Subject: Delivery robot for our hospitals

Hello,

Our porters spend much of the day carrying medicines, specimens and sterile packs between the pharmacy, the laboratory and the wards. We want a self-driving delivery robot: a wheeled cabinet with two separately locked compartments. We would take about 200 a year.

Each compartment must take a standard box of 400 x 300 x 220 mm and 15 kg. The upper loading edge may be no higher than 700 mm. The robot shares corridors and lifts with beds, so please keep it within 600 mm wide, 650 mm long, 1200 mm high and 70 kg empty. It should travel at 1 m/s and work ten hours between charges, on vinyl floors that are often freshly mopped. There are ramps of 5 degrees and sills of 5 mm.

The charging stations are already ordered. Each has two sprung contacts, one above the other, 34 mm apart and centred 110 mm above the floor, with an infrared beacon between them. They give 29.2 V and 5 A. Some sites need the robot to dock forwards, others backwards.

A locked door must stay locked when the power fails and resist a pull of 300 N at its edge, yet a key holder must be able to open it. An open door must bear 75 N at its edge. The emergency stop must work whatever the software does, and one person must be able to roll a dead robot aside on the level.

The outside is wiped with disinfectant every day. If a 250 ml infusion bag splits, the liquid must stay in its compartment on a level floor, and the compartment must be easy to wash out.

We are aiming at 7,000 euros each, with tooling spread over the first two years. Processes and suppliers are your choice.

Regards

The designer's answer:

**What ramps and sills ask**

The pieces add up to about 63 kg, 8 kg more than a first budget of 55 kg. I size for 63 + 30 = 93 kg, or 912 N. A 5 degree ramp then takes 912 x sin 5° = 80 N, plus about 18 N of rolling drag: 98 N. A 60 mm castor wheel at a 5 mm sill needs 0.66 of its load as push. With about 260 N on the leading pair, that is 172 N.

**Two boxes, one above the other**

Side by side, two 300 mm boxes alone use up the 600 mm width. One behind the other, even turned across, they take 600 mm of the 650 mm length and leave 50 mm for walls, posts and doors. So the compartments are stacked, 345 mm apart, over a base 212 mm high. The upper loading edge comes to 622 mm. Computer and door electronics go into the lid, because a layer of them under the cabinet would use most of the 78 mm left.

**Keeping the drive wheels on the floor**

Two drive wheels and four castors on a rigid chassis would lift the drive wheels at a ramp's foot. Sprung drive wheels are the usual answer, but a spring set for the 450 N wanted when full leaves only 165 N of the empty robot's 615 N on the castors.

Instead, a carrier on each side rocks on a pin, with the drive wheel 55 mm ahead of it and a trailing castor's axle 112 mm behind. Going forwards, the drive wheels thus bear about half of the load without a spring. Rubber buffers meet the carrier at 6.3 degrees; a 7 degree ramp asks an estimated 5.6.

The carrier is milled from 25 mm 6061. At full load each wheel puts 225 N on its axle, 41.5 mm outside the carrier: 9.3 N m, or 34 MPa across the hollow axle's flats. The stainless carrier pin sees about 16.5 N m at its 15 mm shoulder, or 50 MPa. Both steels yield near 200 MPa or above, so knocks have room; fatigue at the sharp shoulders has to be worked out.

**Motors inside the wheels**

Only 94 mm lies between battery tray and wheel, too little for a geared motor in line with its brake. I buy 140 mm hub motors with direct drive. The ramp asks 98 N x 0.07 m / 2 = 3.4 N m of each, against 5 N m rated and 10 peak. At 1 m/s they turn at 136 rpm, and they reach 163.

Their spring-applied brakes give 4 N m each, so they hold 8 / 0.07 = 114 N against the ramp's 80 N. A latching hand lever on each brake frees a dead robot.

**A slot for the lidar**

On the lid, a lidar would look over low obstacles. I stand the cabinet on four standoffs and hang the lidar head down in the 27 mm slot between base and cabinet. The standoffs lie within a 120 degree sector behind it, which leaves 240 degrees free.

**Doors that lock by spring**

A holding magnet lets go when power fails, and a motor-driven bolt stays wherever it stopped. I use a hook that a spring keeps closed and a 12 V pull solenoid opens. The catch is level with the hook's pivot, so pulling the door doesn't turn it. The solenoid gives 20 N at its 7 mm stroke, or 15 N warm and on 11.7 V; I estimate 11.5 N needed with goods leaning on the door. Key locks in the right side lift the hooks by cams.

At 300 N the hook sees about 66 MPa, and the aluminium bar that carries the striker inside the door about 73 MPa. On an open door, 75 N at 0.49 m makes 37 N m. Two 5 mm stop pins, 11 mm from the hinge axis, take about 1.65 kN each. That bends a pin to roughly 270 MPa, where a soft ISO 2338 pin may yield, so it must be a hardened ISO 8734 one.

**Bins that pull out**

A formed plastic bin with 3 degrees of draft loses 26 mm a side over its 490 mm depth. I weld each bin from 0.6 mm stainless sheet, with a 1.5 mm bezel round its mouth. The bezel's lip holds back about 0.55 litre above the mat when no box stands there. Four screws free the bin for washing, and open the way to latch and leads.

**Covers without moulds**

The price aim decides the covers. Injection moulds for five large shapes, spread over 400 robots, would weigh on each one. So base shell, sill, door skin, lid tray and lid cover are vacuum formed in ABS, routed and painted, and one skin serves both doors. The cabinet's sides and white end are one rolled 1.5 mm aluminium sheet. The same sheet in steel would add about 8 kg and bring the robot to 71 kg.

Inside, plates are laser cut, posts sawn from bar or profile, and only carriers, blocks, hinges, strikers and charging parts are milled.

**Power, stop and cables**

An eight-cell iron-phosphate pack suits the station's 29.2 V. It holds 25.6 V x 30 Ah = 768 Wh and hangs low between the wheels. Each end carries two nickel-plated brass strips at the station's height, with a beacon receiver between them. They are 68 mm long, to forgive sideways error.

The stop button trips a safety relay. It cuts the brakes' feed at once and opens two contactors in series a second later, with no processor between.

Motor leads leave through the hollow axles and rise through rounded chassis notches, with slack for the rocking. The doors' leads twist along the hinge axis. Power and data for the cabinet rise on the left and part at a keyed connector behind a hatch.

**Putting it together and getting back in**

Each drive is built on the bench and held under the chassis by two M8 screws. Boards and deck follow, then the shell. The cabinet frame comes down on the standoffs' pilots, and wrap, top plate and front frame close it. Latches, leads, lid and lidar go in before the bins and doors. The battery goes in from below, and two hatches come last. Fuses and sockets are behind them; latches and lidar come out through the compartments.

**Against the brief**

- Size: met, 520 x 580 x 1056 mm over the lid.
- Mass: to be weighed. The estimate of 63 kg leaves 7 kg for ballast, bumpers, scanner, drop sensors and a larger battery.
- Box: met; the mouth is 366 x 292 mm, with 489 mm of depth.
- 15 kg in each compartment: to be tested.
- Loading edge: met, 622 mm.
- Speed: met, 1.2 m/s available.
- Ten hours: to be tested. At an estimated mean of 70 W, driving half the time, it uses 700 of 768 Wh, a thin reserve, and ageing, scanner and drop sensors will draw on it too. Driving throughout is missed: it takes 890 Wh, so the pack must grow.
- Ramp: met going forwards, also mopped, where a friction of 0.3 gives 0.3 x (450 - 98 x 64 / 167) = 124 N of grip against 98 N. Backing up a mopped ramp: to be tested, as the castors swivel round and take load off the drive wheels.
- Sill: to be tested on a dry floor, in both directions. Going forwards, the thrust tips the carriers back and leaves 450 - 172 x 64 / 167 = 384 N on the drive wheels. At a friction of 0.5 that is about 190 N of grip against 172 N, a thin margin. Missed from rest on a wet floor: the drive wheel needs a friction of 0.4 to climb, so it wants a run-up. Backwards, at 0.1 m/s, it has next to none: 93 x 0.1² / 2 = 0.5 J. Could the hospitals lay wedges on both sides of these sills? At 5 / tan 5° = 57 mm long, they are no steeper than the ramps.
- Charging station: met at both ends if the upper contact is positive, which has to be asked. A flat pack needs at least six hours.
- Locked in a power failure, opened by key: met.
- 300 N on a locked door and 75 N on an open one: to be tested.
- Emergency stop: not shown. Until the contactors open, a motor's 10 N m can overpower its 4 N m brake if the driver's software ignores the quick-stop input. The driver needs a hardware torque cut-off, then a test.
- Rolling it aside: met once both brake levers are pulled down, with about 18 N of rolling drag on the level.
- Spill: missed with a flat-bottomed box on the mat, which displaces 0.35 of the 0.55 litre and leaves 0.20 for the bag's 0.25. The lip must rise by 2 mm.
- Washing out: met; the mat lifts out, and each bin comes out after four screws.
- Disinfectant on the painted ABS and the acrylic band and windows: to be tested.
- Price: not costed. Formed covers, laser-cut plates and gearless drives serve it; the safety scanner strains it.

One weak spot stays open. Six 12 V sockets on the door board accept each other's plugs, and must be keyed apart. Until then each latch is tried before the lid goes on.

**A push at the lid, a stair ahead**

About 110 N sideways at the lid lifts one side of the empty robot. Its wheels must stand wider, within the 80 mm that the brief leaves; how far, and with how much low ballast, has to be worked out for a person leaning on the lid, then tested.

There is no bumper and no sensor for drops, so stairs must be fenced off in its map. A map can be wrong, so each end needs drop sensors and a contact bumper, clear of the charging strips, that trip the safety relay; the sensors' reach has to be worked out from the stopping distance, and the bumper's blow on a person tested.

At 1 m/s a bumper alone is not enough: even on the level the brakes stop the full robot in 93 / (2 x (114 + 18)) = 0.35 m, and the brief's length leaves a bumper 35 mm. So a safety-rated laser scanner must look ahead and trip the relay before a person is touched. Its place and its field have to be worked out, the field from the 93 / (2 x (114 + 18 - 80)) = 0.89 m that the full robot needs down a ramp, and from the brakes' delay and the tyres' grip when mopped.

Backwards and at the station, the controller must hold the robot to 0.1 m/s. Down a ramp it then brakes within 0.89 x 0.1² = 0.009 m, and the bumper's travel must take that and the way run during the brakes' delay.

These needs are missed: the model that follows has no wider stance, bumpers, scanner or drop sensors yet. All four hold up its release, and so do the motor driver, the battery, the doors' stop pins, the bins' lip, and the sills until the hospitals agree to wedges.

design.py (build123d, millimetres) builds the pieces and their assembly, and ends with product, the parts list, where each made piece names the folder of its shop programs. Its other words: bodies: what moves as one, the first standing still; joins: how the copies of a body hold; joints: a tree, each at 0 in the pose drawn; stops: copies that meet at the end of a range; loops: pins that close a linkage; followers: pushed along until they touch; rolls: how it runs on the floor; springs: their two ends; cables: drawn only; order: each copy with the way it comes from, and how far; show: about six seconds of the product at work; along: threaded on before the wire is fixed; carries: the load of its use; yearly: how many are made in a year; spec: the ratings, loads, sizes and flows of such a product; drives: what moves each axis; tools: tool points with their payload. Part 1 of 5:

FILE: design.py
"""Hospital delivery robot: a cabinet with two locked compartments on a base with two hub motors.

The doors face -y, the white end (+y) leads in travel, and the latches are on the right (+x).
"""

import math

from build123d import *


def sin(degrees):
    return math.sin(math.radians(degrees))


def cos(degrees):
    return math.cos(math.radians(degrees))


def tan(degrees):
    return math.tan(math.radians(degrees))


def four(x, y):
    """Four places, symmetric about both axes."""
    return [(i * x, j * y) for j in (-1, 1) for i in (-1, 1)]


# Threads: clearance holes, pitches, and screw heads as (diameter, height, key)
CLEAR = {2: 2.4, 3: 3.4, 4: 4.5, 5: 5.5, 6: 6.6, 8: 9, 10: 10.5}
PITCH = {2: 0.4, 3: 0.5, 4: 0.7, 5: 0.8, 6: 1, 8: 1.25, 10: 1.5}
CAP, BUTTON, SUNK = "ISO4762", "ISO7380", "ISO10642"
HEADS = {
    CAP: {2: (3.8, 2, 1.5), 4: (7, 4, 3), 5: (8.5, 5, 4), 6: (10, 6, 5), 8: (13, 8, 6), 10: (16, 10, 8)},
    BUTTON: {3: (5.7, 1.65, 2), 4: (7.6, 2.2, 2.5), 5: (9.5, 2.75, 3), 6: (10.5, 3.3, 4)},
    SUNK: {5: (11.2, 3.1, 3)},
}
SINK = {5: 11.2}  # countersink for ISO 10642
LOCK_NUT_M6 = (6, 10, 5.2, 7)
# Every screw that goes into metal has a locking patch.
LEAD_IN, PIN_LEAD_IN, STUD_TIP = 0.5, 0.3, 0.8
BUSH_FLANGE = 1

# Body in plan, and the wall of all large formed covers
WIDTH, LENGTH, CORNER = 500, 560, 45
WALL = 3
FRONT, REAR, LEFT, RIGHT = (0, -1), (0, 1), (-1, 0), (1, 0)

# Base shell
SKIRT_Z, BASE_TOP_Z, BASE_EDGE = 50, 212, 16
BASE_DRAFT, BASE_SWELL = 1, 1  # the skirt leans in, and stands out a little at its hem
SONAR_D, SONAR_DEPTH = 16, 13
EYE_Z, EYE_PITCH = 163, 27  # sonar at each end
SIDE_EYE_Z, SIDE_EYE_PITCH = 122, 74  # sonar at each side
DOCK_Z, STRIP_PITCH, RECEIVER_D, RECEIVER_L = 110, 34, 14, 22
STRIP_L, STRIP_W, STRIP_T, STRIP_EDGE = 68, 10, 5, 2
STRIP_BOSS_D, STRIP_BOSS_L, STRIP_BOSS_PITCH, STRIP_THREAD = 7.8, 9, 22, 9  # two hold the strip, the middle one takes its terminal
RECEIVER_COLLAR, RECEIVER_PLAY = (18, 2), 0.5  # caught between shell and block
DOCK_BLOCK, DOCK_BLOCK_R, DOCK_SEAT_D, DOCK_SEAT, TERMINAL_HOLE = (62, 48, 10), 5, 8, 6.5, 9
SWITCH_D, SWITCH_Y, SOCKET_D, SOCKET_Y, SWITCH_Z = 20, -55, 16, 35, 175  # on the left
HATCH, HATCH_R, HATCH_GAP, HATCH_Y, HATCH_Z = (150, 92), 8, 0.5, 153, 141  # two on the left, before the sockets and fuses
HATCH_FRAME, HATCH_WINDOW, HATCH_FRAME_T, HATCH_HOLES = (164, 106), (124, 82), 4, four(68.5, 30)
COLLAR_T, COLLAR_LAP, COLLAR_GRIP = 2, 6, 0.025  # rubber collars, stretched by this share, shut the holes in the top and the sill
SHELL_FIXINGS = [*four(170, 170), (-185, 0), (185, 0)]
SHELL_SPACER, SPACER_AF, SPACER_THREAD = 15, 7, 8

# Wheels
TRACK, DRIVE_Y, WHEEL_D, WHEEL_W = 400, -35, 140, 45
AXLE_D, AXLE_FLATS, AXLE_FLATS_L, AXLE_BORE = 15, 13, 24, 8
HUB_R, HUB_BACK_R, HUB_GAP_R, HUB_STACK, HUB_SLOTS, HUB_POLES = 58, 53, 50, 22, 18, 20
HUB_BEARING_D, HUB_BEARING_W, HUB_BEARING_Z = 32, 9, 10  # 6002
BRAKE_R, BRAKE_DISC_R, BRAKE_NECK_R, BRAKE_COIL, BRAKE_POST_D, BRAKE_GAP = 42, 35, 12, (20, 32, 7.5), 5, 0.1
BRAKE_PLATE_T, BRAKE_DISC_T, BRAKE_ARMATURE_T, BRAKE_MAGNET_T, BRAKE_ROOM = 2, 2.8, 2.5, 10, 0.5
RELEASE_RING, RELEASE_T, RELEASE_ARM, RELEASE_GRIP = (39, 44), 3, 88, (10, 72)  # the brake's hand lever, just behind the skirt's hem
RELEASE_REST, RELEASE_TURN, RELEASE_SWITCH = 13, 20, (20, 8)  # below level, and its throw; its switch
CASTOR_X, TRAILING_Y, LEADING_Y, CASTOR_TRAIL = 146, -180, 220, 22
CASTORS = [(s * CASTOR_X, y) for y in (TRAILING_Y, LEADING_Y) for s in (1, -1)]
CASTOR_D, CASTOR_TREAD, CASTOR_PITCH, CASTOR_HUB_D, CASTOR_AXLE = 60, 14, 44, 40, 8
CASTOR_PLATE, CASTOR_PLATE_T = 46, 5  # one M10 screw goes up through its king pin
CASTOR_NUT, CASTOR_NUT_SHANK = (17.4, 7.5), (14, 3)  # clinched into the chassis
GUIDE_Y, GUIDE_W, GUIDE_LIFT = 243, 20, 3  # single wheel at each end, just clear of the floor
GUIDE_HOLES = [(x, y) for x in (-22, 22) for y in (0, -15)]
# The one at the door end is sprung: at a ramp's foot it gives 14, so that the robot doesn't bridge from end to end
GUIDE_T, GUIDE_PIVOT, GUIDE_TAIL, GUIDE_PIN, GUIDE_SWING = 2.5, (73, -32), 15, 5, 11
GUIDE_PLATE_Y, GUIDE_PLATE, GUIDE_PLATE_HOLES = 64, (58, 68), four(23, 26)
GUIDE_SPRING, GUIDE_SEAT = (16, 2), (44, -40)

# Chassis and deck
CHASSIS_Z, CHASSIS_T, CHASSIS_INSET = 80, 4, 6
CHASSIS_TOP = CHASSIS_Z + CHASSIS_T
WELL_X, WELL_L = 158, 152  # the slot for wheel and brake, open to the side
CARRIER_SLOT, CASTOR_OPENING, NOSE_ROOM = 30, 58, 28
MOTOR_LEAD_X, LEAD_NOTCH_X, LEAD_NOTCH_W = 111, 104, 24  # the motor's lead rises from the axle's end through a notch, clear of its edges all through the rock
GUARD_T, GUARD_W, GUARD_HALF, GUARD_FOOT, GUARD_Z, GUARD_SCREW_Y = 1.5, 60, 77, 21, 155, 90
DECK_T, DECK_SIZE, DECK_R = 4, (400, 380), 20
DECK_TOP = BASE_TOP_Z - WALL - SHELL_SPACER
DECK_Z = DECK_TOP - DECK_T
DECK_WINDOW = (170, 200)
WINDOW_R = 10
PILLARS, PILLAR_D, PILLAR_THREAD = four(110, 135), 20, 20
PILLAR_L = DECK_Z - CHASSIS_TOP
STANDOFF_AF, STANDOFF_STUD, STANDOFF_THREAD, STANDOFF_HOLE = 19, 20, 16, 26
PILOT_D, PILOT_L, PILOT_LEAD_IN, PILOT_HOLE = 14, 6, 2, 14.5  # on each standoff, for the cabinet's floor
CABINET_WASHER = (8.4, 21, 4)  # DIN 7349

# Suspension: on each side a carrier rocks between the drive wheel and the trailing castor, so the drive wheels bear half of any load
# Empty, the leading castors, drive wheels and trailing castors bear 150, 330 and 135 N; braked, 275, 290 and 50 N. Full, 260, 450 and 195 N
ROCK_Y, ROCK_Z, ROCK = -90, 64, 6.3  # the pivot, and degrees each way to the buffers, which give to 9: the foot or crest of a 7 degree ramp asks 5.6, a step of 15 asks 4.2
CARRIER_W, CARRIER_TOP, CARRIER_BOSS_R, CARRIER_R, LEG_L = 25, 32, 16, 8, 48
AXLE_Y, AXLE_Z, TAIL_Y, TAIL_Z = DRIVE_Y - ROCK_Y, WHEEL_D / 2 - ROCK_Z, TRAILING_Y - ROCK_Y, CHASSIS_Z - ROCK_Z  # about the pivot
TAIL_END, TAIL_SEAT, BELLY_Y = 20, 28, -26
ROCK_BUSH, ROCK_PLAY, ROCK_FLOAT = (18, 20, 12, 26), 0.05, 0.2
ROCK_SEAT_D, ROCK_SEAT_PLAY, ROCK_HEAD, ROCK_THREAD = 15, 0.03, (24, 3), 16
ROCK_WASHER = (6.4, 22, 2)  # ISO 7094
PIVOT_BLOCK, PIVOT_BLOCK_SCREW_Y, PIVOT_BLOCK_BORE = (25, 64, 30), 20, (14, 9)
PIVOT_BLOCK_X = CASTOR_X - (CARRIER_W + PIVOT_BLOCK[0]) / 2 - BUSH_FLANGE
PIVOT_PILLARS = [(x, ROCK_Y + y) for x, y in four(PIVOT_BLOCK_X, PIVOT_BLOCK_SCREW_Y)]  # lead the wheel's overhang into chassis and deck
CAP_T, CAP_GAP, CAP_HOLES, CAP_THREAD, AXLE_PLAY = 10, 0.5, four(6, 16), 12, 0.1  # screws at 2.5 N m
BUFFER, BUFFER_STUD, BUFFER_Y = (20, 15), 10, 70
STOP_POSTS, STOP_POST_L, STOP_POST_THREAD = [(x, ROCK_Y + y) for x, y in four(CASTOR_X, BUFFER_Y)], 70, 14

# Battery and base electronics
BATTERY, GLAND_L = (160, 260, 110), 8
BATTERY_GLANDS = {"power": (-30, 94, 14), "gauge": (-55, 74, 9)}  # x, height and diameter; its two leads are plugged in through the rear hatch
TRAY_T, TRAY_Z, TRAY_HALF, TRAY_L, TRAY_FOOT, TRAY_FOOT_L, TRAY_LIP, TRAY_SCREW_Y = 2, 50, 83, 258, 22, 130, 20, 55
PAD, PAD_SQUEEZE = (140, 20, 6), 2  # foam, between strap and battery
BATTERY_Z = TRAY_Z + TRAY_T
BATTERY_OPENING = (2 * TRAY_HALF + 6, 274)  # the pack drops out through it
BATTERY_NOTCH_X, BATTERY_NOTCH_W, BATTERY_NOTCH_Y = -42, 56, 175  # and its leads through this
STRAP_W, STRAP_X, STRAP_Y = 25, 97, 80
STRAP_Z = BATTERY_Z + BATTERY[2] + PAD[2] - PAD_SQUEEZE
DRIVER_Y, DRIVER, DRIVER_HOLES = -188, (126, 97, 31), four(69, 35)
DRIVER_PORTS = {"supply": (0, 25), "signal": (-45, -20), "halt": (15, -20), "right": (45, 25), "left": (-45, 25)}
RELAY_XY, RELAY, RELAY_HOLES = (-60, 212), (70, 40, 35), [(-41, 0), (41, 0)]
RELAY_PORTS = {"stop": (-22, -10), "reset": (0, -10), "halt": (22, -10), "supply": (-22, 10), "first": (0, 10), "second": (22, 10)}
CONTACTORS, CONTACTOR, CONTACTOR_HOLES = [(55, 165), (55, 213)], (58, 45, 57), [(-35, 0), (35, 0)]
CONTACTOR_PORTS = {"in": (-18, -12), "out": (18, -12), "coil": (0, 12)}
FOOT_T, FOOT_W, PLUG = 2, 12, (14, 8, 10)  # flanges and keyed plugs of bought boxes

# Circuit boards, with the middle of each socket
BOARD_T, BOARD_R, BOARD_HOLE, BOARD_STANDOFF, STANDOFF_SHANK = 1.6, 3, 3.2, 12, 4.2
POWER_PLACE, POWER_BOARD = Pos(-188, 130) * Rot(0, 0, -90), (160, 100)  # behind the rear hatch
POWER_HOLES = [*four(75, 45), (0, -45), (0, 45)]
POWER_PORTS = {name: (x, y) for y, row in (
    (-42, {"rear dock": -60, "front dock": -44, "socket": -28, "switch": -12, "safety": 16, "trunk": 36, "control": 57}),
    (8, {"gauge": -62}), (22, {"computer": 74}), (28, {"contactors": -12}), (30, {"battery": -62, "driver": 14}),
    (43, {"right brake": 38, "left brake": 54})) for name, x in row.items()}
CONTACTOR_POLE_PITCH = 10  # the contactors' socket is a two-pole Molex Mini-Fit Sr
CONTROL_PLACE, CONTROL_BOARD, CONTROL_HOLES = Pos(-206, -183) * Rot(0, 0, 180), (70, 100), four(30, 45)  # behind the front hatch
CONTROL_PORTS = {name: (x, 16 * (k - 2)) for x, names in (
    (-27, ("trunk", "right sonar", "driver")),
    (27, ("left sonar", "rear sonar", "rear receiver", "front sonar", "front receiver"))) for k, name in enumerate(names)}
CONTROL_PORTS["supply"] = (0, -44)
DOOR_BOARD_XY, DOOR_BOARD = (0, -60), (110, 100)
DOOR_BOARD_HOLES = four(50, 45)
DOOR_PORTS = {name: (x, 16 * (k - 2)) for x, names in (
    (-48, ("upper touch", "lower touch", "upper light", "lower light", "supply")),
    (48, ("upper reed", "lower reed", "upper latch", "lower latch", "band"))) for k, name in enumerate(names)}
DOOR_PORTS |= {"start": (-28, -43), "upper hook": (14, -43), "lower hook": (28, -43), "radio": (-24, 43), "computer": (10, 43)}
TOUCH_BOARD, TOUCH_PORT = (56, 24), (-22, 0)
PLUG_H = 10  # a mated plug above its board

# Cabinet frame
FLOOR_Z, FLOOR_T, FLOOR_INSET = 250, 8, 11  # FLOOR_Z is the top of the floor plate
# The lidar hangs head down from the cabinet's floor, and lifts out once the lower liner is pulled; it has 240 degrees free of the standoffs
LIDAR_Y, LIDAR_D, LIDAR_H, LIDAR_FOOT, LIDAR_HOLES, LIDAR_HOLE = 212, 54, 50, (56, 56, 20), four(21.5, 21.5), 58
LIDAR_PLATE, LIDAR_PLATE_HOLES, LIDAR_WINDOW_Y = (104, 56, 2), four(45, 20), LIDAR_Y - 15
FLOOR_WINDOWS = [(0, y, 150, 115) for y in (-68, 68)] + [(x, 0, 50, 150) for x in (-160, 160)] + [(0, -181, 150, 70), (0, LIDAR_WINDOW_Y, 72, 102)]
TOP_Z, TOP_T = 941, 4  # underside of the top plate
TOP_WINDOWS = [(0, -170, 300, 80), (-120, -30, 90, 140), (120, -30, 90, 140), (0, 215, 300, 50)]  # x, y, width, length
FRAME_Y, FRAME_T, FRAME_FLANGE = -228, 2, 16
PROFILE, PROFILE_R, PROFILE_CORE, UPRIGHT_THREAD = 20, 1.5, 4.2, 15  # 20 x 20 with slot 6
SLOT_W, SLOT_LIP, SLOT_ROOM, SLOT_SHOULDER, SLOT_DEPTH = 6.2, 1.6, 11, 3.3, 6.1
UPRIGHT_X, UPRIGHT_FRONT_Y, UPRIGHT_REAR_Y = 210, FRAME_Y + FRAME_T + PROFILE / 2, 205
FRONT_SCREW_X, FRAME_SCREW_Z, LINER_SCREW_Z = 207, 150, 70  # into both front posts, about each door's middle
HINGE_POST_XY = (-UPRIGHT_X, UPRIGHT_FRONT_Y)  # solid bar, dowelled at both ends against the twist of a door on its stop
LATCH_POST_XY, LATCH_POST_W = (FRONT_SCREW_X, UPRIGHT_FRONT_Y), 12
REAR_UPRIGHTS = [(s * UPRIGHT_X, UPRIGHT_REAR_Y) for s in (-1, 1)]
UPRIGHTS = [HINGE_POST_XY, LATCH_POST_XY, *REAR_UPRIGHTS]
UPRIGHT_L = TOP_Z - FLOOR_Z
DOWEL, DOWEL_SEAT, DOWEL_POINT, DOWEL_HOLE, DOWELS = (4, 12), 8, 1.2, 4.2, [(-6, -6), (6, 6)]
FORK_THREAD, PANEL_THREAD = 11, 8
SHELF_T, SHELF_W, SHELF_L, SHELF_FLANGE = 3, 380, 482, 20
SHELF_TAB, SHELF_TAB_W, SHELF_WING, SHELF_SCREW = 25, 16, 26, 17
# A driver reaches the cabinet's screws through the shelf's windows, and the lidar passes the last
SHELF_WINDOWS = [(x, y, 130, 110) for x in (-90, 90) for y in (-138, 12)] + [(x, 162, 80, 110) for x in (-115, 115)] + [(0, LIDAR_WINDOW_Y, 110, 90)]
GROMMET_HOLE, GROMMET_BORE, GROMMET_D, GROMMET_FLANGE, GROMMET_L = 24, 19, 28, 2, 8  # every plug passes
TRUNK_SLEEVE, TRUNK_HOLE = (20, 23.8, 50, 29), 26  # from the cabinet's floor into the base: bore, outside, length, flange
TRUNK_XY, LEFT_LEADS_XY, RIGHT_LEADS_XY = (-212, -125), (-213, -155), (213, -100)
COUPLING_D, COUPLING_L, COUPLING_NOSE, COUPLING_PROUD = 19.9, 26, (15, 8), 7  # the trunk parts at the sleeve's end, behind the front hatch
COUPLING_OUTLET, COUPLING_OUTLET_Z, COUPLING_TURN = (18, 20), -16, 45

# Liners: welded bins that pull out at the front, for washing and to reach the latches and leads
LINER_W, LINER_H, LINER_DEPTH, LINER_T, LINER_R, LINER_PLAY = 376, 302, 490, 0.6, 1, 2
BEZEL, BEZEL_T, BEZEL_R, BEZEL_LIP, BEZEL_EAR = (402, 328), 1.5, 12, 5, 12
MAT_T, MAT_GAP = 1.5, 6
LIGHT_SIZE, LIGHT_SLOT, LIGHT_PANE = (14, 220, 7), (24, 220), (36, 232, 2)

# Sill, wrap and light band
SILL_Z, SILL_H, SILL_EDGE, COVER_DRAFT = FLOOR_Z - FLOOR_T - WALL, 10.5, 10, 3
SILL_FIXINGS = [*four(170, 245), (-222, 40), (222, 40)]
WRAP_T, WRAP_Y, WRAP_GAP = 1.5, -233, 0.5
WRAP_Z, WRAP_H = FLOOR_Z + WRAP_GAP, UPRIGHT_L - 2 * WRAP_GAP
RAIL, RAIL_T, RAIL_L, RAIL_HOLES = 20, 1.5, 390, [(-120, 15), (120, 15)]  # angles bonded inside the wrap
LOCK_Y, LOCK_Z, LOCK_HEAD = -145, -26, (27, 1.5)  # a key opens each door without power; LOCK_Z is from the door's middle
LOCK_D, LOCK_FLATS, LOCK_L, LOCK_PLAY, LOCK_PLUG_D, LOCK_NUT = 22, 19, 20, 0.2, 14, (25, 3)  # cam lock 22 x 20
LOCK_CAM, LOCK_REST, LOCK_TURN = (45, 16, 2), -58, 90
BAND_T, BAND_H, BAND_GAP = 3, 14, 0.1
LED_STRIP, LED_WALL, LED_INSET, LED_LEAD_Y, LED_GAP = (2, 8), (2, 9.5), 9, -55, 10  # the strip faces the band from a wall behind it

# Doors
DOOR_H, DOOR_PITCH, DOOR_BACK_Y, DOOR_EDGE, DOOR_WALL = 343, 345, -236, 4, 2.5
DOOR_DRAFT = 1  # top and bottom edges
DOOR_Z = [423 + k * DOOR_PITCH for k in range(2)]  # middle of each door
DOOR_DEPTH = LENGTH / 2 + DOOR_BACK_Y
SHELF_Z = [z - LINER_H / 2 for z in DOOR_Z]
DOOR_SWING = 110
TOUCH_XZ = (172, -134)  # the board behind the touch symbol
PANEL_T, PANEL_W, PANEL_FLANGE, PANEL_FLANGE_L, BOND = 2, 494, 16, 450, 0.1
PANEL_H = DOOR_H - 2 * (DOOR_WALL + PANEL_FLANGE * tan(DOOR_DRAFT) + BOND)
SEAL_W, SEAL_H, SEAL_RING, SEAL_R = 8, 8, (392, 318), 16  # squeezed by 1.5 on the liner's bezel, with 20 N on the latch
STRIKER_BAR, BAR_SCREW_Z = (16, 12, 320), 150  # carries a pull on the locked door to its flanges
SERVICE_XZ, SERVICE_PLUG = (150, -128), (30, 35, 10)  # behind the touch board: hole, head and depth
DOOR_LEAD_Z, DOOR_LEAD_NOTCH, SLEEVE_HOLE, LEAD_SLEEVE = 30, 24, 12, (10, 11.9, 23, 15)  # the lead passes with its plug

# Hinges, about their pins
PIVOT_XY, HINGE_Z = (-238, -245), 115
HINGE_PIN, HINGE_BUSH, KNUCKLE_R = 6, (6, 8, 4, 12), 6.5
HINGE_PIN_L, HINGE_STUD, HINGE_SHOULDER, HINGE_HEAD, HINGE_PLAY = 18, 12, (9, 10.5), (10, 4), 0.04
STOP_PIN, STOP_XY = 5, (11, -1.5)  # for 75 N on the open door's edge, at which the wheels give way
FORK_H, FORK_SLOT, FORK_SLOT_X, FORK_ARM, FORK_LEG_W, FORK_R = 30, 13, 18, 3.5, 13, 4.5
HINGE_SHIM, DISC_SPRING = (6.1, 12, 0.5), (6.2, 12.5, 0.35, 0.8)  # on the pin, under the fork
DISC_SQUEEZE = 0.3  # about 135 N: the lock nuts are set until the door drags with 0.35 N m, and stays where it is left
FORK_RISE = 0.5  # the lug lies on the fork's lower arm, with 1 of room above it
FORK_LEG_X, FORK_FOOT_Y = -UPRIGHT_X - PIVOT_XY[0], FRAME_Y - PIVOT_XY[1]
FORK_SLOT_R, FORK_SCREW_Z, FORK_BORE_D, FORK_BORE = 4, 9.5, 8, 4.5  # the screws pass above and below the lug
LUG_T, LUG_HOLES, LUG_THREAD, LUG_SEAT_X, LUG_END_X, LUG_NECK, LUG_R = 10, (51, 120), 8, 38, 130, (-7.5, -17), 2.2
LUG_SEAT_Y = DOOR_BACK_Y - PANEL_T - PIVOT_XY[1]
HEEL_R, HEEL_X, LUG_THROAT_Y = 12.5, -8.5, -5
HINGE_NOTCH = (-201, 34)  # in the door panel: reaches to this x, and is so high
EJECTOR_Z, EJECTOR_D, EJECTOR_L, EJECTOR_PIN, EJECTOR_STROKE, EJECTOR_PRESSED = -20, 8, 22, 3.5, 3, 2.7  # in the hinge post: opens the freed door by 40

# Latches, as (y, z) about the hook's pivot
LATCH_Z, LATCH_Y = -8.5, -180  # the pivot below the door's middle
LATCH_X, LATCH_T = LATCH_POST_XY[0] + LATCH_POST_W / 2, 3
LATCH_PLATE, LATCH_SCREW_Z = ((-45, -35), (66, 88)), (-25, 62)
# At 7 of its 10 the solenoid pulls 20 N, or 15 N when 30 K warmer and on 11.7 V. The hook asks 6 N with a dry striker, and 11.5 N with 30 N
# of goods against the door as well. Its tooth stands 2 deep in the striker, and clears it by 1.6
SOLENOID, SOLENOID_T, SOLENOID_AXIS, SOLENOID_HOLES, SOLENOID_STROKE = (64, 38, 31), 2, 16.8, 36, 7
PLUNGER_D, PLUNGER_SPRING, PLUNGER_WIRE, PLUNGER_EYE, LINK_PIN = 12, 7 + SOLENOID_STROKE, 0.8, 10, 4
SOLENOID_Z = SOLENOID[0] / 2 + PLUNGER_SPRING + PLUNGER_EYE
HOOK_T, HOOK_TAIL, HOOK_TAIL_H, HOOK_BOSS, HOOK_BORE = 2.5, 42, 10, 9, 8
KEY_ARM, KEY_PIN = 60, (4, 16)  # the lock's cam lifts this pin
HOOK_CATCH, HOOK_TOOTH, HOOK_NOSE, HOOK_ARM = -22.3, 0.5, (-34, -5), (-3, -13)
HOOK_X = LATCH_X + LATCH_T + SOLENOID_AXIS
HOOK_REST, REST_PIN = 22, (4, 24)
MOUTH_Y, MOUTH_PIN, MOUTH_PLAY = -40, (4, 28), 0.2  # two pins lead the striker in and hold it level with the hook, however the door hangs
HOOK_SWITCH, HOOK_SWITCH_XY, HOOK_SWITCH_HOLES = (20, 10, 6.4), (54, -9.5), [(-4.75, -2), (4.75, -2)]  # closed by the key pin while the hook is home
SWITCH_LEVER, SWITCH_LEVER_X, SWITCH_LEVER_SWING = (16, 0.4, 4), -7.5, 12
PIVOT_D, PIVOT_STUD, PIVOT_PLAY, PIVOT_END, CLIP_GROOVE, CLIP_T = 14, 10, 0.05, 2, 6, 0.7
PIVOT_COLLAR, PIVOT_JOURNAL = SOLENOID_AXIS - HOOK_T / 2 - 0.1, HOOK_T + 0.2
STRIKER_T, STRIKER_W, STRIKER_L, STRIKER_FOOT, STRIKER_FOOT_T, STRIKER_R = 3, 16, 40, 34, 5, 3.5
STRIKER_HOLES, STRIKER_HOLE, STRIKER_WASHER = (-11, 11), 5.5, (4.3, 9, 0.8)  # set up or down in its wide holes, with the door open
STRIKER_WINDOW, STRIKER_WINDOW_R, STRIKER_BRIDGE, STRIKER_NOTCH = (9, 15), 2, 6, (26, 40)
REED_YZ, REED, MAGNET_XZ = (-39, 36), (8, 28, 7), (220, 46)  # the magnet faces the reed's end

# Lid
LID_Z, FLARE_H, FLARE_ANGLE, FLARE_EDGE = TOP_Z + BAND_H, 28, 20, 4
COVER_Z, OVERHANG = LID_Z + FLARE_H + BOND, FLARE_H * tan(FLARE_ANGLE)
SHOULDER_H, CROWN_H, CROWN_HALF, CROWN_FOOT = 41, 73, 158, 200
RIDGE_Y, SLOPE = -90, 16
LID_EDGE, RIDGE_R, CROWN_R = 8, 14, 20
LID_OPENING, LID_NOTCH = (320, 444), (460, 140, -100)  # the notch's width, length and y
LID_FIXINGS = [*four(185, 198), (-185, 0), (185, 0)]
BOSS_D, BOSS_FLANGE_D, BOSS_FLANGE_T, BOSS_HOLE_L, INSERT_D, INSERT_L = 14, 24, 3, 11, 5, 8
BOSS_L = LID_Z + WALL - TOP_Z - TOP_T
SCREEN_Y, SCREEN, SCREEN_R, SCREEN_GAP, DISPLAY = -178, (250, 170), 5, 0.5, (234, 154)
SCREEN_BOSSES, SCREEN_BAR, DISPLAY_ROOM = four(150, 45), (316, 20, 2), 1
SCREEN_FLANGE, GASKET_T, GASKET_SQUEEZE = (266, 179, 2), 1.5, 0.5  # laps the opening all round
PUSH_BUTTONS, PUSH_BUTTON_D = [(-208, -58), (-178, -58)], 16  # on the slope, about the screen's middle
MICROPHONE, MICROPHONE_HOLE = (0, -96), 5
DOOR_CAMERA_X, DOOR_CAMERA_D, FLARE_MIDDLE = -155, 12, 15
DEPTH_WINDOW, DEPTH_CAMERA = (80, 16, 5), (90, 20, 22)  # width, height, and corner radius or depth
CAMERA_WINDOW, CAMERA, CAMERA_H = (48, 40, 10), (40, 32, 17), 40
BRACKET_T, BRACKET_W, BRACKET_FOOT, BRACKET_HOLES = 2, 70, 228, [(-22, 237), (22, 237)]
CAMERA_GAP, DEPTH_SCREW_X, CAMERA_SCREW_X = 1, 22.5, 12
SPEAKER_X, SPEAKER_H, GRILLE_HOLE, GRILLE_PITCH, GRILLE_RINGS = 134, 28, 3, 6, 3
STOP_XY_ON_LID, STOP_HOLE = (-228, 110), 16.2  # on the left shoulder, lower than the crown
COMPUTER_XY, COMPUTER, COMPUTER_HOLES = (40, 120), (140, 100, 40), four(76, 35)
COMPUTER_PORTS = {"trunk": (-55, -1), "supply": (-33, -1), "doors": (-11, -1), "door camera": (11, -1), "microphone": (33, -1), "screen": (55, -1),
                  "lidar": (-55, 1), "radio": (-33, 1), "left speaker": (-11, 1), "camera": (11, 1), "depth camera": (33, 1), "right speaker": (55, 1)}
COMPUTER_PORT_H = 22
RADIO_XY, RADIO, RADIO_HOLES = (-102, 110), (56, 80, 24), [(-34, 0), (34, 0)]
RADIO_PORTS = {"supply": (0, -28), "network": (0, 28), "antenna": (0, 0)}
ANTENNA_XY, ANTENNA = (-60, 40), (100, 20, 2)

UP, DOWN = (Align.CENTER, Align.CENTER, Align.MIN), (Align.CENTER, Align.CENTER, Align.MAX)
X, Y, Z = Vector(1, 0, 0), Vector(0, 1, 0), Vector(0, 0, 1)
FLIP = Rot(180, 0, 0)


def facing(origin, normal, across=None):
    """A place whose z axis points along the normal."""
    return Plane(origin, x_dir=across or (Y if abs(normal.X) > 0.9 else X), z_dir=normal).location


def on_wall(way, grow, draft, along, height):
    """A place on the outside of a cover's wall, which stands grow outside the body's plan at height 0 and leans in by draft."""
    out, across = Vector(*way), Vector(-way[1], way[0])
    half = (WIDTH if way[0] else LENGTH) / 2 + grow
    return facing(out * (half - height * tan(draft)) + across * along + Z * height, out * cos(draft) + Z * sin(draft), across)


def on_skirt(way, along, z):
    return on_wall(way, BASE_SWELL, BASE_DRAFT, along, z - SKIRT_Z)


def on_flare(way, along):
    return on_wall(way, 0, -FLARE_ANGLE, along, FLARE_MIDDLE)


def on_cover(way, along, height):
    return on_wall(way, OVERHANG, COVER_DRAFT, along, height)


# Places on the base shell, the lid tray and the lid cover, each about its own origin
DOCKS = [on_skirt(way, 0, DOCK_Z) for way in (FRONT, REAR)]
END_SONARS = [on_skirt(way, 0, EYE_Z) for way in (FRONT, REAR)]
SIDE_SONARS = [on_skirt(RIGHT, 0, SIDE_EYE_Z) * Rot(0, 0, -90), on_skirt(LEFT, 0, SIDE_EYE_Z) * Rot(0, 0, 90)]
SWITCH_PLACE, SOCKET_PLACE = (on_skirt(LEFT, -y, SWITCH_Z) for y in (SWITCH_Y, SOCKET_Y))
HATCHES = [on_skirt(LEFT, s * HATCH_Y, HATCH_Z) for s in (1, -1)]
STRIP_FIXINGS, STRIP_TERMINALS = four(STRIP_BOSS_PITCH, STRIP_PITCH / 2), [(0, s * STRIP_PITCH / 2) for s in (-1, 1)]
SKIRT_HOLES = [
    *[(dock * Pos(x, y), DOCK_SEAT_D) for dock in DOCKS for x, y in STRIP_FIXINGS + STRIP_TERMINALS],
    *[(dock, RECEIVER_D + RECEIVER_PLAY) for dock in DOCKS],
    *[(place * Pos(s * pitch / 2, 0), SONAR_D + 0.5) for places, pitch in ((END_SONARS, EYE_PITCH), (SIDE_SONARS, SIDE_EYE_PITCH)) for place in places for s in (-1, 1)],
    (SWITCH_PLACE, SWITCH_D), (SOCKET_PLACE, SOCKET_D + 0.5),
]
DEPTH_PLACE, DOOR_CAMERA_PLACE = on_flare(REAR, 0), on_flare(FRONT, DOOR_CAMERA_X)
SCREEN_PLACE = Pos(0, SCREEN_Y, CROWN_H - (RIDGE_Y - SCREEN_Y) * tan(SLOPE)) * Rot(SLOPE, 0, 0)
CAMERA_PLACE, STOP_PLACE = on_cover(REAR, 0, CAMERA_H), Pos(*STOP_XY_ON_LID, SHOULDER_H)
SPEAKERS = [on_cover(REAR, s * SPEAKER_X, SPEAKER_H) for s in (1, -1)]
GRILLE = [(0, 0)] + [(ring * GRILLE_PITCH * cos(60 * k / ring), ring * GRILLE_PITCH * sin(60 * k / ring)) for ring in range(1, GRILLE_RINGS + 1) for k in range(6 * ring)]
COVER_HOLES = [
    *[(speaker * Pos(x, y), GRILLE_HOLE) for speaker in SPEAKERS for x, y in GRILLE],
    *[(SCREEN_PLACE * Pos(x, y), PUSH_BUTTON_D + 0.5) for x, y in PUSH_BUTTONS],
    (SCREEN_PLACE * Pos(*MICROPHONE), MICROPHONE_HOLE),
]


def plan(grow, z=0):
    """The body's outline, grown all round, at a height."""
    with BuildSketch(Plane.XY.offset(z)) as outline:
        RectangleRounded(WIDTH + 2 * grow, LENGTH + 2 * grow, CORNER + grow)
    return outline.sketch


def corners(sketch, *points):
    """The sketch's vertices that lie at the points."""
    return [sketch.vertices().sort_by_distance(Vector(*point))[0] for point in points]


def folded(plane, middle, thickness, radius):
    """Section of a bent sheet, from the corners of its middle line and the inside radius of its bends."""
    points = [Vector(*point) for point in middle]
    ways = [(b - a).normalized() for a, b in zip(points, points[1:])]
    turns = list(zip([ways[0], *ways], [*ways, ways[-1]]))
    mitres = [Z.cross(a + b) * (thickness / 2 / (1 + a.dot(b))) for a, b in turns]
    left, right = ([point + mitre * s for point, mitre in zip(points, mitres)] for s in (1, -1))
    with BuildSketch(plane) as section:
        with BuildLine():
            Polyline(*right, *reversed(left), close=True)
        make_face()
        for (a, b), on_left, on_right in list(zip(turns, left, right))[1:-1]:
            inside, outside = (on_left, on_right) if a.cross(b).Z > 0 else (on_right, on_left)
            fillet(corners(section, inside), radius)
            fillet(corners(section, outside), radius + thickness)
    return section.sketch


def turned(*points):
    """A solid about z from its half section, as (radius, z)."""
    with BuildPart() as solid:
        with BuildSketch(Plane.XZ):
            with BuildLine():
                Polyline(*points, close=True)
            make_face()
        revolve(axis=Axis.Z)
    return solid.part


def tub(grow, height, draft, edge, wall=0):
    """A formed tub standing on its rim at z = 0; with a wall, the room inside it."""
    past = 1 if wall else 0
    with BuildPart() as solid:
        extrude(plan(grow - wall / cos(draft) + past * tan(draft), -past), amount=height - wall + past, taper=draft)
        fillet(solid.edges().group_by(Axis.Z)[-1], edge - wall)
    return solid.part


# ---------------------------------------------------------------- covers


def base_form(wall=0):
    return tub(BASE_SWELL, BASE_TOP_Z - SKIRT_Z, BASE_DRAFT, BASE_EDGE, wall)


BASE_TOP_HOLES = [*[(xy, STANDOFF_HOLE) for xy in PILLARS], (TRUNK_XY, TRUNK_HOLE)]


def make_base_shell():
    with BuildPart() as shell:
        add(base_form())
        add(base_form(WALL), mode=Mode.SUBTRACT)
        with BuildSketch(Plane.XY.offset(BASE_TOP_Z - SKIRT_Z)):
            for xy, d in BASE_TOP_HOLES:
                with Locations(xy):
                    Circle(d / 2)
            with Locations(*SHELL_FIXINGS):
                Circle(CLEAR[4] / 2)
        extrude(amount=-2 * WALL, mode=Mode.SUBTRACT)
        for place, d in SKIRT_HOLES:
            with Locations(place):
                Hole(d / 2, 2 * WALL)
        with BuildSketch(*[Plane(place) for place in HATCHES]):
            RectangleRounded(*HATCH, HATCH_R)
        extrude(amount=WALL + 1, both=True, mode=Mode.SUBTRACT)
    return shell.part


def make_hatch():
    with BuildPart() as hatch:
        with BuildSketch():
            RectangleRounded(*[side - 2 * HATCH_GAP for side in HATCH], HATCH_R - HATCH_GAP)
            with Locations(*HATCH_HOLES):
                Circle(CLEAR[4] / 2, mode=Mode.SUBTRACT)
        extrude(amount=-WALL)
    return hatch.part


def make_hatch_frame():
    """Bonded behind the skirt; the hatch lies on it, flush with the skirt."""
    with BuildPart() as frame:
        with BuildSketch():
            RectangleRounded(*HATCH_FRAME, WINDOW_R)
            RectangleRounded(*HATCH_WINDOW, WINDOW_R, mode=Mode.SUBTRACT)
            with Locations(*HATCH_HOLES):
                Circle(4 / 2, mode=Mode.SUBTRACT)
        extrude(amount=-HATCH_FRAME_T)
    return frame.part


def collar(hole, grips, sides=0):
    """Laps a hole in the shell's top or in the sill, and grips the round or the hexagon that passes through it."""
    bore = round(grips * (1 - COLLAR_GRIP), 1) / 2
    with BuildPart() as ring:
        with BuildSketch():
            Circle(hole / 2 + COLLAR_LAP)
            if sides:
                RegularPolygon(bore, sides, major_radius=False, mode=Mode.SUBTRACT)
            else:
                Circle(bore, mode=Mode.SUBTRACT)
        extrude(amount=COLLAR_T)
    return ring.part


def make_standoff_collar():
    return collar(STANDOFF_HOLE, STANDOFF_AF, 6)


def make_lidar_collar():
    return collar(LIDAR_HOLE, LIDAR_D)


def make_trunk_collar():
    return collar(TRUNK_HOLE, TRUNK_SLEEVE[1])


def sill_form(wall=0):
    return mirror_z(tub(0, SILL_H, COVER_DRAFT, SILL_EDGE, wall), SILL_H)


def mirror_z(solid, height):
    """A tub turned over, so that it stands on its floor at z = 0."""
    return solid.mirror(Plane.XY.offset(height / 2))


SILL_HOLES = [*BASE_TOP_HOLES, ((0, LIDAR_Y), LIDAR_HOLE)]


def make_sill():
    with BuildPart() as sill:
        add(sill_form())
        add(sill_form(WALL), mode=Mode.SUBTRACT)
        with BuildSketch():
            for xy, d in SILL_HOLES:
                with Locations(xy):
                    Circle(d / 2)
            with Locations(*SILL_FIXINGS):
                Circle(CLEAR[4] / 2)
        extrude(amount=2 * WALL, mode=Mode.SUBTRACT)
    return sill.part


def door_form(wall=0):
    """The door about the middle of its back plane; with a wall, the room inside it."""
    past = 0.5 if wall else 0
    half = DOOR_H / 2 - wall / cos(DOOR_DRAFT)
    with BuildPart() as solid:
        with BuildSketch():
            with Locations((0, -DOOR_BACK_Y)):
                add(plan(-wall))
        extrude(amount=DOOR_H, both=True)
        with BuildSketch(Plane.YZ):
            with BuildLine():
                Polyline(*[(y, s * (half + y * tan(DOOR_DRAFT))) for y, s in ((past, 1), (-CORNER, 1), (-CORNER, -1), (past, -1))], close=True)
            make_face()
        extrude(amount=WIDTH, both=True, mode=Mode.INTERSECT)
        fillet(solid.edges().filter_by(lambda e: abs(e.center().Z) > DOOR_H / 3 and e.center().Y < -1), DOOR_EDGE - wall)
    return solid.part


def make_door_skin():
    with BuildPart() as skin:
        add(door_form())
        add(door_form(DOOR_WALL), mode=Mode.SUBTRACT)
    return skin.part


def flare_form(wall=0):
    return mirror_z(tub(OVERHANG, FLARE_H, FLARE_ANGLE, FLARE_EDGE + 1, wall), FLARE_H)


def lid_opening():
    """The way for the electronics and their leads through the lid tray's floor."""
    with BuildSketch() as opening:
        Rectangle(*LID_OPENING)
        with Locations((0, LID_NOTCH[2])):
            Rectangle(*LID_NOTCH[:2])
        fillet(opening.vertices(), WINDOW_R)
    return opening.sketch


def make_lid_tray():
    with BuildPart() as tray:
        add(flare_form())
        add(flare_form(WALL), mode=Mode.SUBTRACT)
        extrude(lid_opening(), amount=2 * WALL, mode=Mode.SUBTRACT)
        with Locations(*LID_FIXINGS):
            Hole((BOSS_D + 0.5) / 2, 2 * WALL)
        with Locations(*BRACKET_HOLES):
            Hole(CLEAR[4] / 2, 2 * WALL)
        with BuildSketch(Plane(DEPTH_PLACE)):
            RectangleRounded(*DEPTH_WINDOW)
        extrude(amount=WALL + 1, both=True, mode=Mode.SUBTRACT)
        with Locations(DOOR_CAMERA_PLACE):
            Hole((DOOR_CAMERA_D + 0.5) / 2, WALL + 1)
    return tray.part


def cover_form(wall=0):
    """The lid above its widest line: a crown between two shoulders, cut off by the screen's slope."""
    past = 1 if wall else 0
    shift = wall * tan(math.degrees(math.atan2(CROWN_H - SHOULDER_H, CROWN_FOOT - CROWN_HALF)) / 2)
    top, foot = (CROWN_HALF - shift, CROWN_H - wall), (CROWN_FOOT - shift, SHOULDER_H - wall)
    right = [top, foot, (WIDTH, SHOULDER_H - wall), (WIDTH, -CROWN_H)]
    slope = Plane(SCREEN_PLACE).offset(-wall)
    with BuildPart() as solid:
        with BuildSketch(Plane.XZ) as section:
            with BuildLine():
                Polyline(*right, *[(-x, z) for x, z in reversed(right)], close=True)
            make_face()
            fillet(corners(section, top, (-top[0], top[1])), CROWN_R - wall)
            fillet(corners(section, foot, (-foot[0], foot[1])), CROWN_R + wall)
        extrude(amount=LENGTH * 0.6, both=True)
        split(bisect_by=slope, keep=Keep.BOTTOM)
        ridge = solid.edges().filter_by(lambda e: abs(slope.to_local_coords(e @ 0.5).Z) < 0.01 and (e @ 0.5).Z > SHOULDER_H - wall - 0.01)
        fillet(ridge, RIDGE_R - wall)
        extrude(plan(OVERHANG - wall / cos(COVER_DRAFT) + past * tan(COVER_DRAFT), -past), amount=CROWN_H + 10, taper=COVER_DRAFT, mode=Mode.INTERSECT)
        roof = solid.faces().filter_by(lambda f: f.normal_at().Z > 0.5)
        roof_edges = [edge for face in roof for edge in face.edges()]
        fillet([edge for edge in roof_edges if roof_edges.count(edge) == 1], LID_EDGE - wall)
    return solid.part


def make_lid_cover():
    with BuildPart() as cover:
        add(cover_form())
        add(cover_form(WALL), mode=Mode.SUBTRACT)
        with BuildSketch(Plane(SCREEN_PLACE)):
            RectangleRounded(SCREEN[0] + 2 * SCREEN_GAP, SCREEN[1] + 2 * SCREEN_GAP, SCREEN_R + SCREEN_GAP)
        extrude(amount=WALL + 1, both=True, mode=Mode.SUBTRACT)
        with BuildSketch(Plane(CAMERA_PLACE)):
            RectangleRounded(*CAMERA_WINDOW)
        extrude(amount=WALL + 1, both=True, mode=Mode.SUBTRACT)
        for d in sorted({d for _, d in COVER_HOLES}):
            with Locations(*[place for place, size in COVER_HOLES if size == d]):
                Hole(d / 2, WALL + 1)
        with Locations(STOP_PLACE):
            Hole(STOP_HOLE / 2, WALL + 1)
    return cover.part

def lock_section(play=0):
    with BuildSketch() as section:
        Circle((LOCK_D + play) / 2)
        Rectangle(LOCK_FLATS + play, 2 * LOCK_D, mode=Mode.INTERSECT)
    return section.sketch


def make_wrap():
    """Both sides and the white end in one rolled sheet."""
    t, half_x, half_y = WRAP_T, (WIDTH - WRAP_T) / 2, (LENGTH - WRAP_T) / 2
    lock_hole = lock_section(LOCK_PLAY)
    with BuildPart() as wrap:
        extrude(folded(Plane.XY, [(-half_x, WRAP_Y), (-half_x, half_y), (half_x, half_y), (half_x, WRAP_Y)], t, CORNER - t), amount=WRAP_H, dir=Z)
        with BuildSketch(Plane.YZ.offset(half_x)):
            with Locations(*[(LOCK_Y, z + LOCK_Z - WRAP_Z) for z in DOOR_Z]):
                add(lock_hole)
        extrude(amount=t, both=True, mode=Mode.SUBTRACT)
    return wrap.part


def make_wrap_rail():
    """An angle about the middle of its heel: the upright leg is bonded to the wrap, the other screwed to a plate."""
    with BuildPart() as rail:
        with BuildSketch(Plane.YZ):
            Rectangle(RAIL, RAIL_T, align=Align.MIN)
            Rectangle(RAIL_T, RAIL, align=Align.MIN)
        extrude(amount=RAIL_L / 2, both=True)
        with Locations(*RAIL_HOLES):
            Hole(CLEAR[4] / 2, 2 * RAIL_T)
    return rail.part


def hoop(inset, thickness, height, gap_at, gap):
    """A strip that follows the body's outline, with a gap between its ends on one side."""
    with BuildPart() as strip:
        with BuildSketch():
            add(plan(-inset))
            add(plan(-inset - thickness), mode=Mode.SUBTRACT)
            with Locations(gap_at):
                Rectangle(CORNER, gap, mode=Mode.SUBTRACT)
        extrude(amount=height)
    return strip.part


def make_light_band():
    """One opal strip bent round the top plate; its ends meet on the left."""
    return hoop(0, BAND_T, BAND_H, (-WIDTH / 2, 0), 4 * BAND_GAP)


def make_led_wall():
    """Stands on the top plate and carries the LED strip on its outside."""
    return hoop(LED_INSET, *LED_WALL, (WIDTH / 2, LED_LEAD_Y), LED_GAP)


def pane(width, height, radius):
    with BuildPart() as window:
        with BuildSketch():
            RectangleRounded(width - 2 * BOND, height - 2 * BOND, radius - BOND)
        extrude(amount=-WALL)
    return window.part


def make_camera_window():
    return pane(*CAMERA_WINDOW)


def make_depth_window():
    return pane(*DEPTH_WINDOW)


def make_boss():
    """Bonded to a formed cover by its flange; takes a brass insert."""
    with BuildPart() as boss:
        Cylinder(BOSS_FLANGE_D / 2, BOSS_FLANGE_T, align=UP)
        Cylinder(BOSS_D / 2, BOSS_L, align=DOWN)
        chamfer(boss.edges().group_by(Axis.Z)[0], LEAD_IN)
        with Locations((0, 0, -BOSS_L)):
            Cylinder(INSERT_D / 2, BOSS_HOLE_L, align=UP, mode=Mode.SUBTRACT)
    return boss.part


# ---------------------------------------------------------------- chassis and suspension

ENDS = [Rot(0, 0, 0), Rot(0, 0, 180)]  # front and rear, or right and left


def shifted(origin, points):
    return [(origin[0] + x, origin[1] + y) for x, y in points]


def placed(place, points):
    return [tuple((place * Pos(point)).position)[:2] for point in points]


LEADING_CASTORS = CASTORS[2:]
GUIDE_FIXINGS = [(x, GUIDE_Y - y) for x, y in GUIDE_HOLES]
SPRUNG_GUIDE_FIXINGS = shifted((0, GUIDE_PLATE_Y - GUIDE_Y), GUIDE_PLATE_HOLES)
BOX_FIXINGS = shifted((0, DRIVER_Y), DRIVER_HOLES) + shifted(RELAY_XY, RELAY_HOLES) + [xy for middle in CONTACTORS for xy in shifted(middle, CONTACTOR_HOLES)]
BASE_BOARD_FIXINGS = placed(POWER_PLACE, POWER_HOLES) + placed(CONTROL_PLACE, CONTROL_HOLES)
STRAP_FIXINGS, TRAY_FIXINGS = four(STRAP_X, STRAP_Y), four(STRAP_X, TRAY_SCREW_Y)
GUARD_FIXINGS = shifted((0, DRIVE_Y), four(TRACK / 2, GUARD_SCREW_Y))
CHASSIS_THREADS = STRAP_FIXINGS + TRAY_FIXINGS + BOX_FIXINGS + GUARD_FIXINGS + SPRUNG_GUIDE_FIXINGS


def battery_opening():
    with BuildSketch() as opening:
        Rectangle(*BATTERY_OPENING)
        with Locations((BATTERY_NOTCH_X, BATTERY_NOTCH_Y / 2)):
            Rectangle(BATTERY_NOTCH_W, BATTERY_NOTCH_Y)
        fillet(opening.vertices(), 3)
    return opening.sketch


def wheel_well():
    """On the right: room for wheel and brake, the carrier, its castor's race and the motor's lead."""
    nose = DRIVE_Y + LEG_L / 2 + NOSE_ROOM
    with BuildSketch() as well:
        with Locations((WELL_X + WIDTH / 2, DRIVE_Y)):
            Rectangle(WIDTH, WELL_L)
        with Locations((CASTOR_X, TRAILING_Y)):
            Rectangle(CARRIER_SLOT, nose - TRAILING_Y, align=(Align.CENTER, Align.MIN))
            Circle(CASTOR_OPENING / 2)
        with Locations((CASTOR_X, DRIVE_Y)):
            SlotOverall(2 * (CASTOR_X - LEAD_NOTCH_X), LEAD_NOTCH_W)
        fillet(well.vertices().filter_by(lambda v: v.Y > TRAILING_Y + 1 and v.X > LEAD_NOTCH_X + LEAD_NOTCH_W), 3)
    return well.sketch


def make_chassis():
    well = wheel_well()
    with BuildPart() as chassis:
        with BuildSketch():
            add(plan(-CHASSIS_INSET))
            add([well, battery_opening()], mode=Mode.SUBTRACT)
            mirror(well, about=Plane.YZ, mode=Mode.SUBTRACT)
            for places, d in ((PILLARS + PIVOT_PILLARS, CLEAR[8]), (LEADING_CASTORS, CASTOR_NUT_SHANK[0]), (GUIDE_FIXINGS, 5), (CHASSIS_THREADS, 4),
                              (BASE_BOARD_FIXINGS, STANDOFF_SHANK)):
                with Locations(*places):
                    Circle(d / 2, mode=Mode.SUBTRACT)
        extrude(amount=CHASSIS_T)
    return chassis.part


def make_wheel_guard():
    """Over a drive tyre: keeps what the tread throws off away from the boards."""
    t, wall, tip, top = GUARD_T, GUARD_HALF, GUARD_HALF + GUARD_FOOT, GUARD_Z - CHASSIS_TOP
    with BuildPart() as guard:
        extrude(folded(Plane.YZ, [(-tip, t / 2), (-wall, t / 2), (-wall, top), (wall, top), (wall, t / 2), (tip, t / 2)], t, t), amount=GUARD_W / 2, both=True)
        with Locations((0, -GUARD_SCREW_Y), (0, GUARD_SCREW_Y)):
            Hole(CLEAR[4] / 2, 2 * t)
    return guard.part


def make_deck():
    with BuildPart() as deck:
        with BuildSketch():
            RectangleRounded(*DECK_SIZE, DECK_R)
            RectangleRounded(*DECK_WINDOW, WINDOW_R, mode=Mode.SUBTRACT)
            for places, d in ((PILLARS + PIVOT_PILLARS, CLEAR[8]), (STOP_POSTS, CLEAR[6]), (SHELL_FIXINGS, CLEAR[4])):
                with Locations(*places):
                    Circle(d / 2, mode=Mode.SUBTRACT)
        extrude(amount=DECK_T)
    return deck.part


def tapped_post(length, d, thread_length):
    with BuildPart() as post:
        Cylinder(PILLAR_D / 2, length, align=UP)
        chamfer(post.edges().filter_by(GeomType.CIRCLE), LEAD_IN)
        with Locations(Pos(0, 0, length), FLIP):
            Hole(d / 2, thread_length)
    return post.part


def make_pillar():
    return tapped_post(PILLAR_L, 8, PILLAR_THREAD)


def make_stop_post():
    """Hangs from the deck; its rubber buffer ends a carrier's swing."""
    return tapped_post(STOP_POST_L, 6, STOP_POST_THREAD)


STANDOFF_L = FLOOR_Z - FLOOR_T - DECK_TOP


def make_standoff():
    """Carries the cabinet over the lidar slot, and guides it down by a pilot; its stud clamps the deck to a pillar."""
    with BuildPart() as standoff:
        with BuildSketch():
            RegularPolygon(STANDOFF_AF / 2, 6, major_radius=False)
        extrude(amount=STANDOFF_L)
        add(threaded_stud(8, STANDOFF_STUD))
        with Locations((0, 0, STANDOFF_L)):
            Cylinder(PILOT_D / 2, PILOT_L, align=UP)
        chamfer(standoff.edges().group_by(Axis.Z)[-1], PILOT_LEAD_IN)
        with Locations((0, 0, STANDOFF_L + PILOT_L)):
            Hole(8 / 2, STANDOFF_THREAD)
    return standoff.part


def stud_relief(d):
    """Diameter and width of the groove in which a turned thread ends."""
    return d - 1.6 * PITCH[d], 2 * PITCH[d]


def threaded_stud(d, length):
    neck, width = stud_relief(d)
    return turned((0, 0), (neck / 2, 0), (neck / 2, -width), (d / 2, -width), (d / 2, STUD_TIP - length), (d / 2 - STUD_TIP, -length), (0, -length))


LEG_Z = AXLE_Z + CAP_GAP - AXLE_FLATS / 2
CAP_FIXINGS = shifted((0, AXLE_Y), CAP_HOLES)


def both_sides(width):
    return [facing(X * s * width / 2, X * s) for s in (1, -1)]


def carrier_outline():
    nose, tail = AXLE_Y + LEG_L / 2, TAIL_Y - TAIL_END
    heel, belly = (TAIL_Y + TAIL_SEAT, TAIL_Z), (BELLY_Y, LEG_Z)
    with BuildSketch(Plane.YZ) as outline:
        Polygon((nose, LEG_Z), (nose, CARRIER_TOP), (tail, CARRIER_TOP), (tail, TAIL_Z), heel, belly, align=None)
        Circle(CARRIER_BOSS_R)
        fillet(corners(outline, heel, belly, (-CARRIER_BOSS_R, LEG_Z), (CARRIER_BOSS_R, LEG_Z)), CARRIER_R)
    return outline.sketch


def make_carrier():
    """About its pivot: a rocker with a slot for the axle's flats in its nose, and the castor's thread in its tail."""
    seat = ROCK_BUSH[1] / 2
    with BuildPart() as carrier:
        extrude(carrier_outline(), amount=CARRIER_W / 2, both=True)
        with Locations((0, AXLE_Y, AXLE_Z)):
            Box(2 * CARRIER_W, AXLE_D + AXLE_PLAY, AXLE_FLATS, mode=Mode.SUBTRACT)
        with Locations(*both_sides(CARRIER_W)):
            CounterSinkHole(seat, seat + LEAD_IN, CARRIER_W, 90)
        with Locations(*[Pos(x, y, LEG_Z) * FLIP for x, y in CAP_FIXINGS]):
            Hole(5 / 2, CAP_THREAD)
        with Locations((0, TAIL_Y, CARRIER_TOP)):
            Hole(10 / 2, CARRIER_TOP - TAIL_Z)
    return carrier.part


PIVOT_BLOCK_HOLES = [(0, s * PIVOT_BLOCK_SCREW_Y, TAIL_Z - PIVOT_BLOCK[2]) for s in (-1, 1)]


def make_pivot_block():
    """About the pivot. Two screws hold it under the chassis, so a whole drive comes off from below."""
    with BuildPart() as block:
        with Locations((0, 0, TAIL_Z)):
            Box(*PIVOT_BLOCK, align=DOWN)
        with Locations(*both_sides(PIVOT_BLOCK[0])):
            CounterSinkHole(ROCK_SEAT_D / 2, ROCK_SEAT_D / 2 + LEAD_IN, PIVOT_BLOCK[0], 90)
        with Locations(*[Pos(hole) * FLIP for hole in PIVOT_BLOCK_HOLES]):
            CounterBoreHole(CLEAR[8] / 2, PIVOT_BLOCK_BORE[0] / 2, PIVOT_BLOCK_BORE[1], PIVOT_BLOCK[2])
    return block.part


ROCK_JOURNAL, ROCK_SEAT = CARRIER_W + 2 * BUSH_FLANGE + ROCK_FLOAT, PIVOT_BLOCK[0] - 1


def carrier_pin_outline():
    """From its tip to its head, as (radius, z) about the shoulder."""
    seat, journal = (ROCK_SEAT_D - ROCK_SEAT_PLAY) / 2, (ROCK_BUSH[0] - ROCK_PLAY) / 2
    return [(seat - LEAD_IN, -ROCK_SEAT), (seat, LEAD_IN - ROCK_SEAT), (seat, 0), (journal - PIN_LEAD_IN, 0), (journal, PIN_LEAD_IN),
            (journal, ROCK_JOURNAL), (ROCK_HEAD[0] / 2, ROCK_JOURNAL)]


def make_carrier_pin():
    """A screw draws its shoulder against the pivot block."""
    end = ROCK_JOURNAL + ROCK_HEAD[1]
    with BuildPart() as pin:
        add(turned((0, -ROCK_SEAT), *carrier_pin_outline(), (ROCK_HEAD[0] / 2, end), (0, end)))
        chamfer(pin.edges().group_by(Axis.Z)[-1], LEAD_IN)
        with Locations(Pos(0, 0, -ROCK_SEAT) * FLIP):
            Hole(6 / 2, ROCK_THREAD)
    return pin.part


def make_axle_cap():
    with BuildPart() as cap:
        with BuildSketch():
            RectangleRounded(CARRIER_W, LEG_L, 3)
            with Locations(*CAP_HOLES):
                Circle(CLEAR[5] / 2, mode=Mode.SUBTRACT)
        extrude(amount=-CAP_T)
    return cap.part


def coil_spring(outside, wire, length):
    with BuildPart() as spring:
        Cylinder(outside / 2, length, align=UP)
        Hole(outside / 2 - wire, 2 * length)
    return spring.part


def make_battery_tray():
    """Screwed under the chassis by its two feet, so that the battery is changed from below; a lip at each end holds it lengthwise."""
    t, wall, top = TRAY_T, TRAY_HALF - TRAY_T / 2, CHASSIS_Z - TRAY_Z - TRAY_T / 2
    tip, end = TRAY_HALF + TRAY_FOOT, TRAY_L / 2 + t + t / 2
    with BuildPart() as tray:
        extrude(folded(Plane.XZ, [(-tip, top), (-wall, top), (-wall, t / 2), (wall, t / 2), (wall, top), (tip, top)], t, t), amount=TRAY_FOOT_L / 2, both=True)
        extrude(folded(Plane.YZ, [(-end, TRAY_LIP), (-end, t / 2), (end, t / 2), (end, TRAY_LIP)], t, t), amount=TRAY_HALF - 12, both=True)
        with Locations(*TRAY_FIXINGS):
            Hole(CLEAR[4] / 2, 2 * top)
    return tray.part


def make_battery_pad():
    with BuildPart() as pad:
        with BuildSketch():
            RectangleRounded(*PAD[:2], 3)
        extrude(amount=PAD[2])
    return pad.part


def make_battery_strap():
    """Stays on the chassis; the tray presses the battery up against its pad."""
    t, wall, tip, top = TRAY_T, TRAY_HALF + 4, TRAY_HALF + TRAY_FOOT, STRAP_Z - CHASSIS_TOP + TRAY_T / 2
    with BuildPart() as strap:
        extrude(folded(Plane.XZ, [(-tip, t / 2), (-wall, t / 2), (-wall, top), (wall, top), (wall, t / 2), (tip, t / 2)], t, t), amount=STRAP_W / 2, both=True)
        with Locations((-STRAP_X, 0), (STRAP_X, 0)):
            Hole(CLEAR[4] / 2, 2 * t)
    return strap.part


STRIP_BOSSES = [(k * STRIP_BOSS_PITCH, 0) for k in (-1, 0, 1)]


def make_charging_strip():
    with BuildPart() as strip:
        with BuildSketch():
            SlotOverall(STRIP_L, STRIP_W)
        extrude(amount=STRIP_T)
        fillet(strip.edges().group_by(Axis.Z)[-1], STRIP_EDGE)
        with Locations(*STRIP_BOSSES):
            Cylinder(STRIP_BOSS_D / 2, STRIP_BOSS_L, align=DOWN)
        with Locations(*[Pos(x, y, -STRIP_BOSS_L) * FLIP for x, y in STRIP_BOSSES]):
            Hole(4 / 2, STRIP_THREAD)
    return strip.part
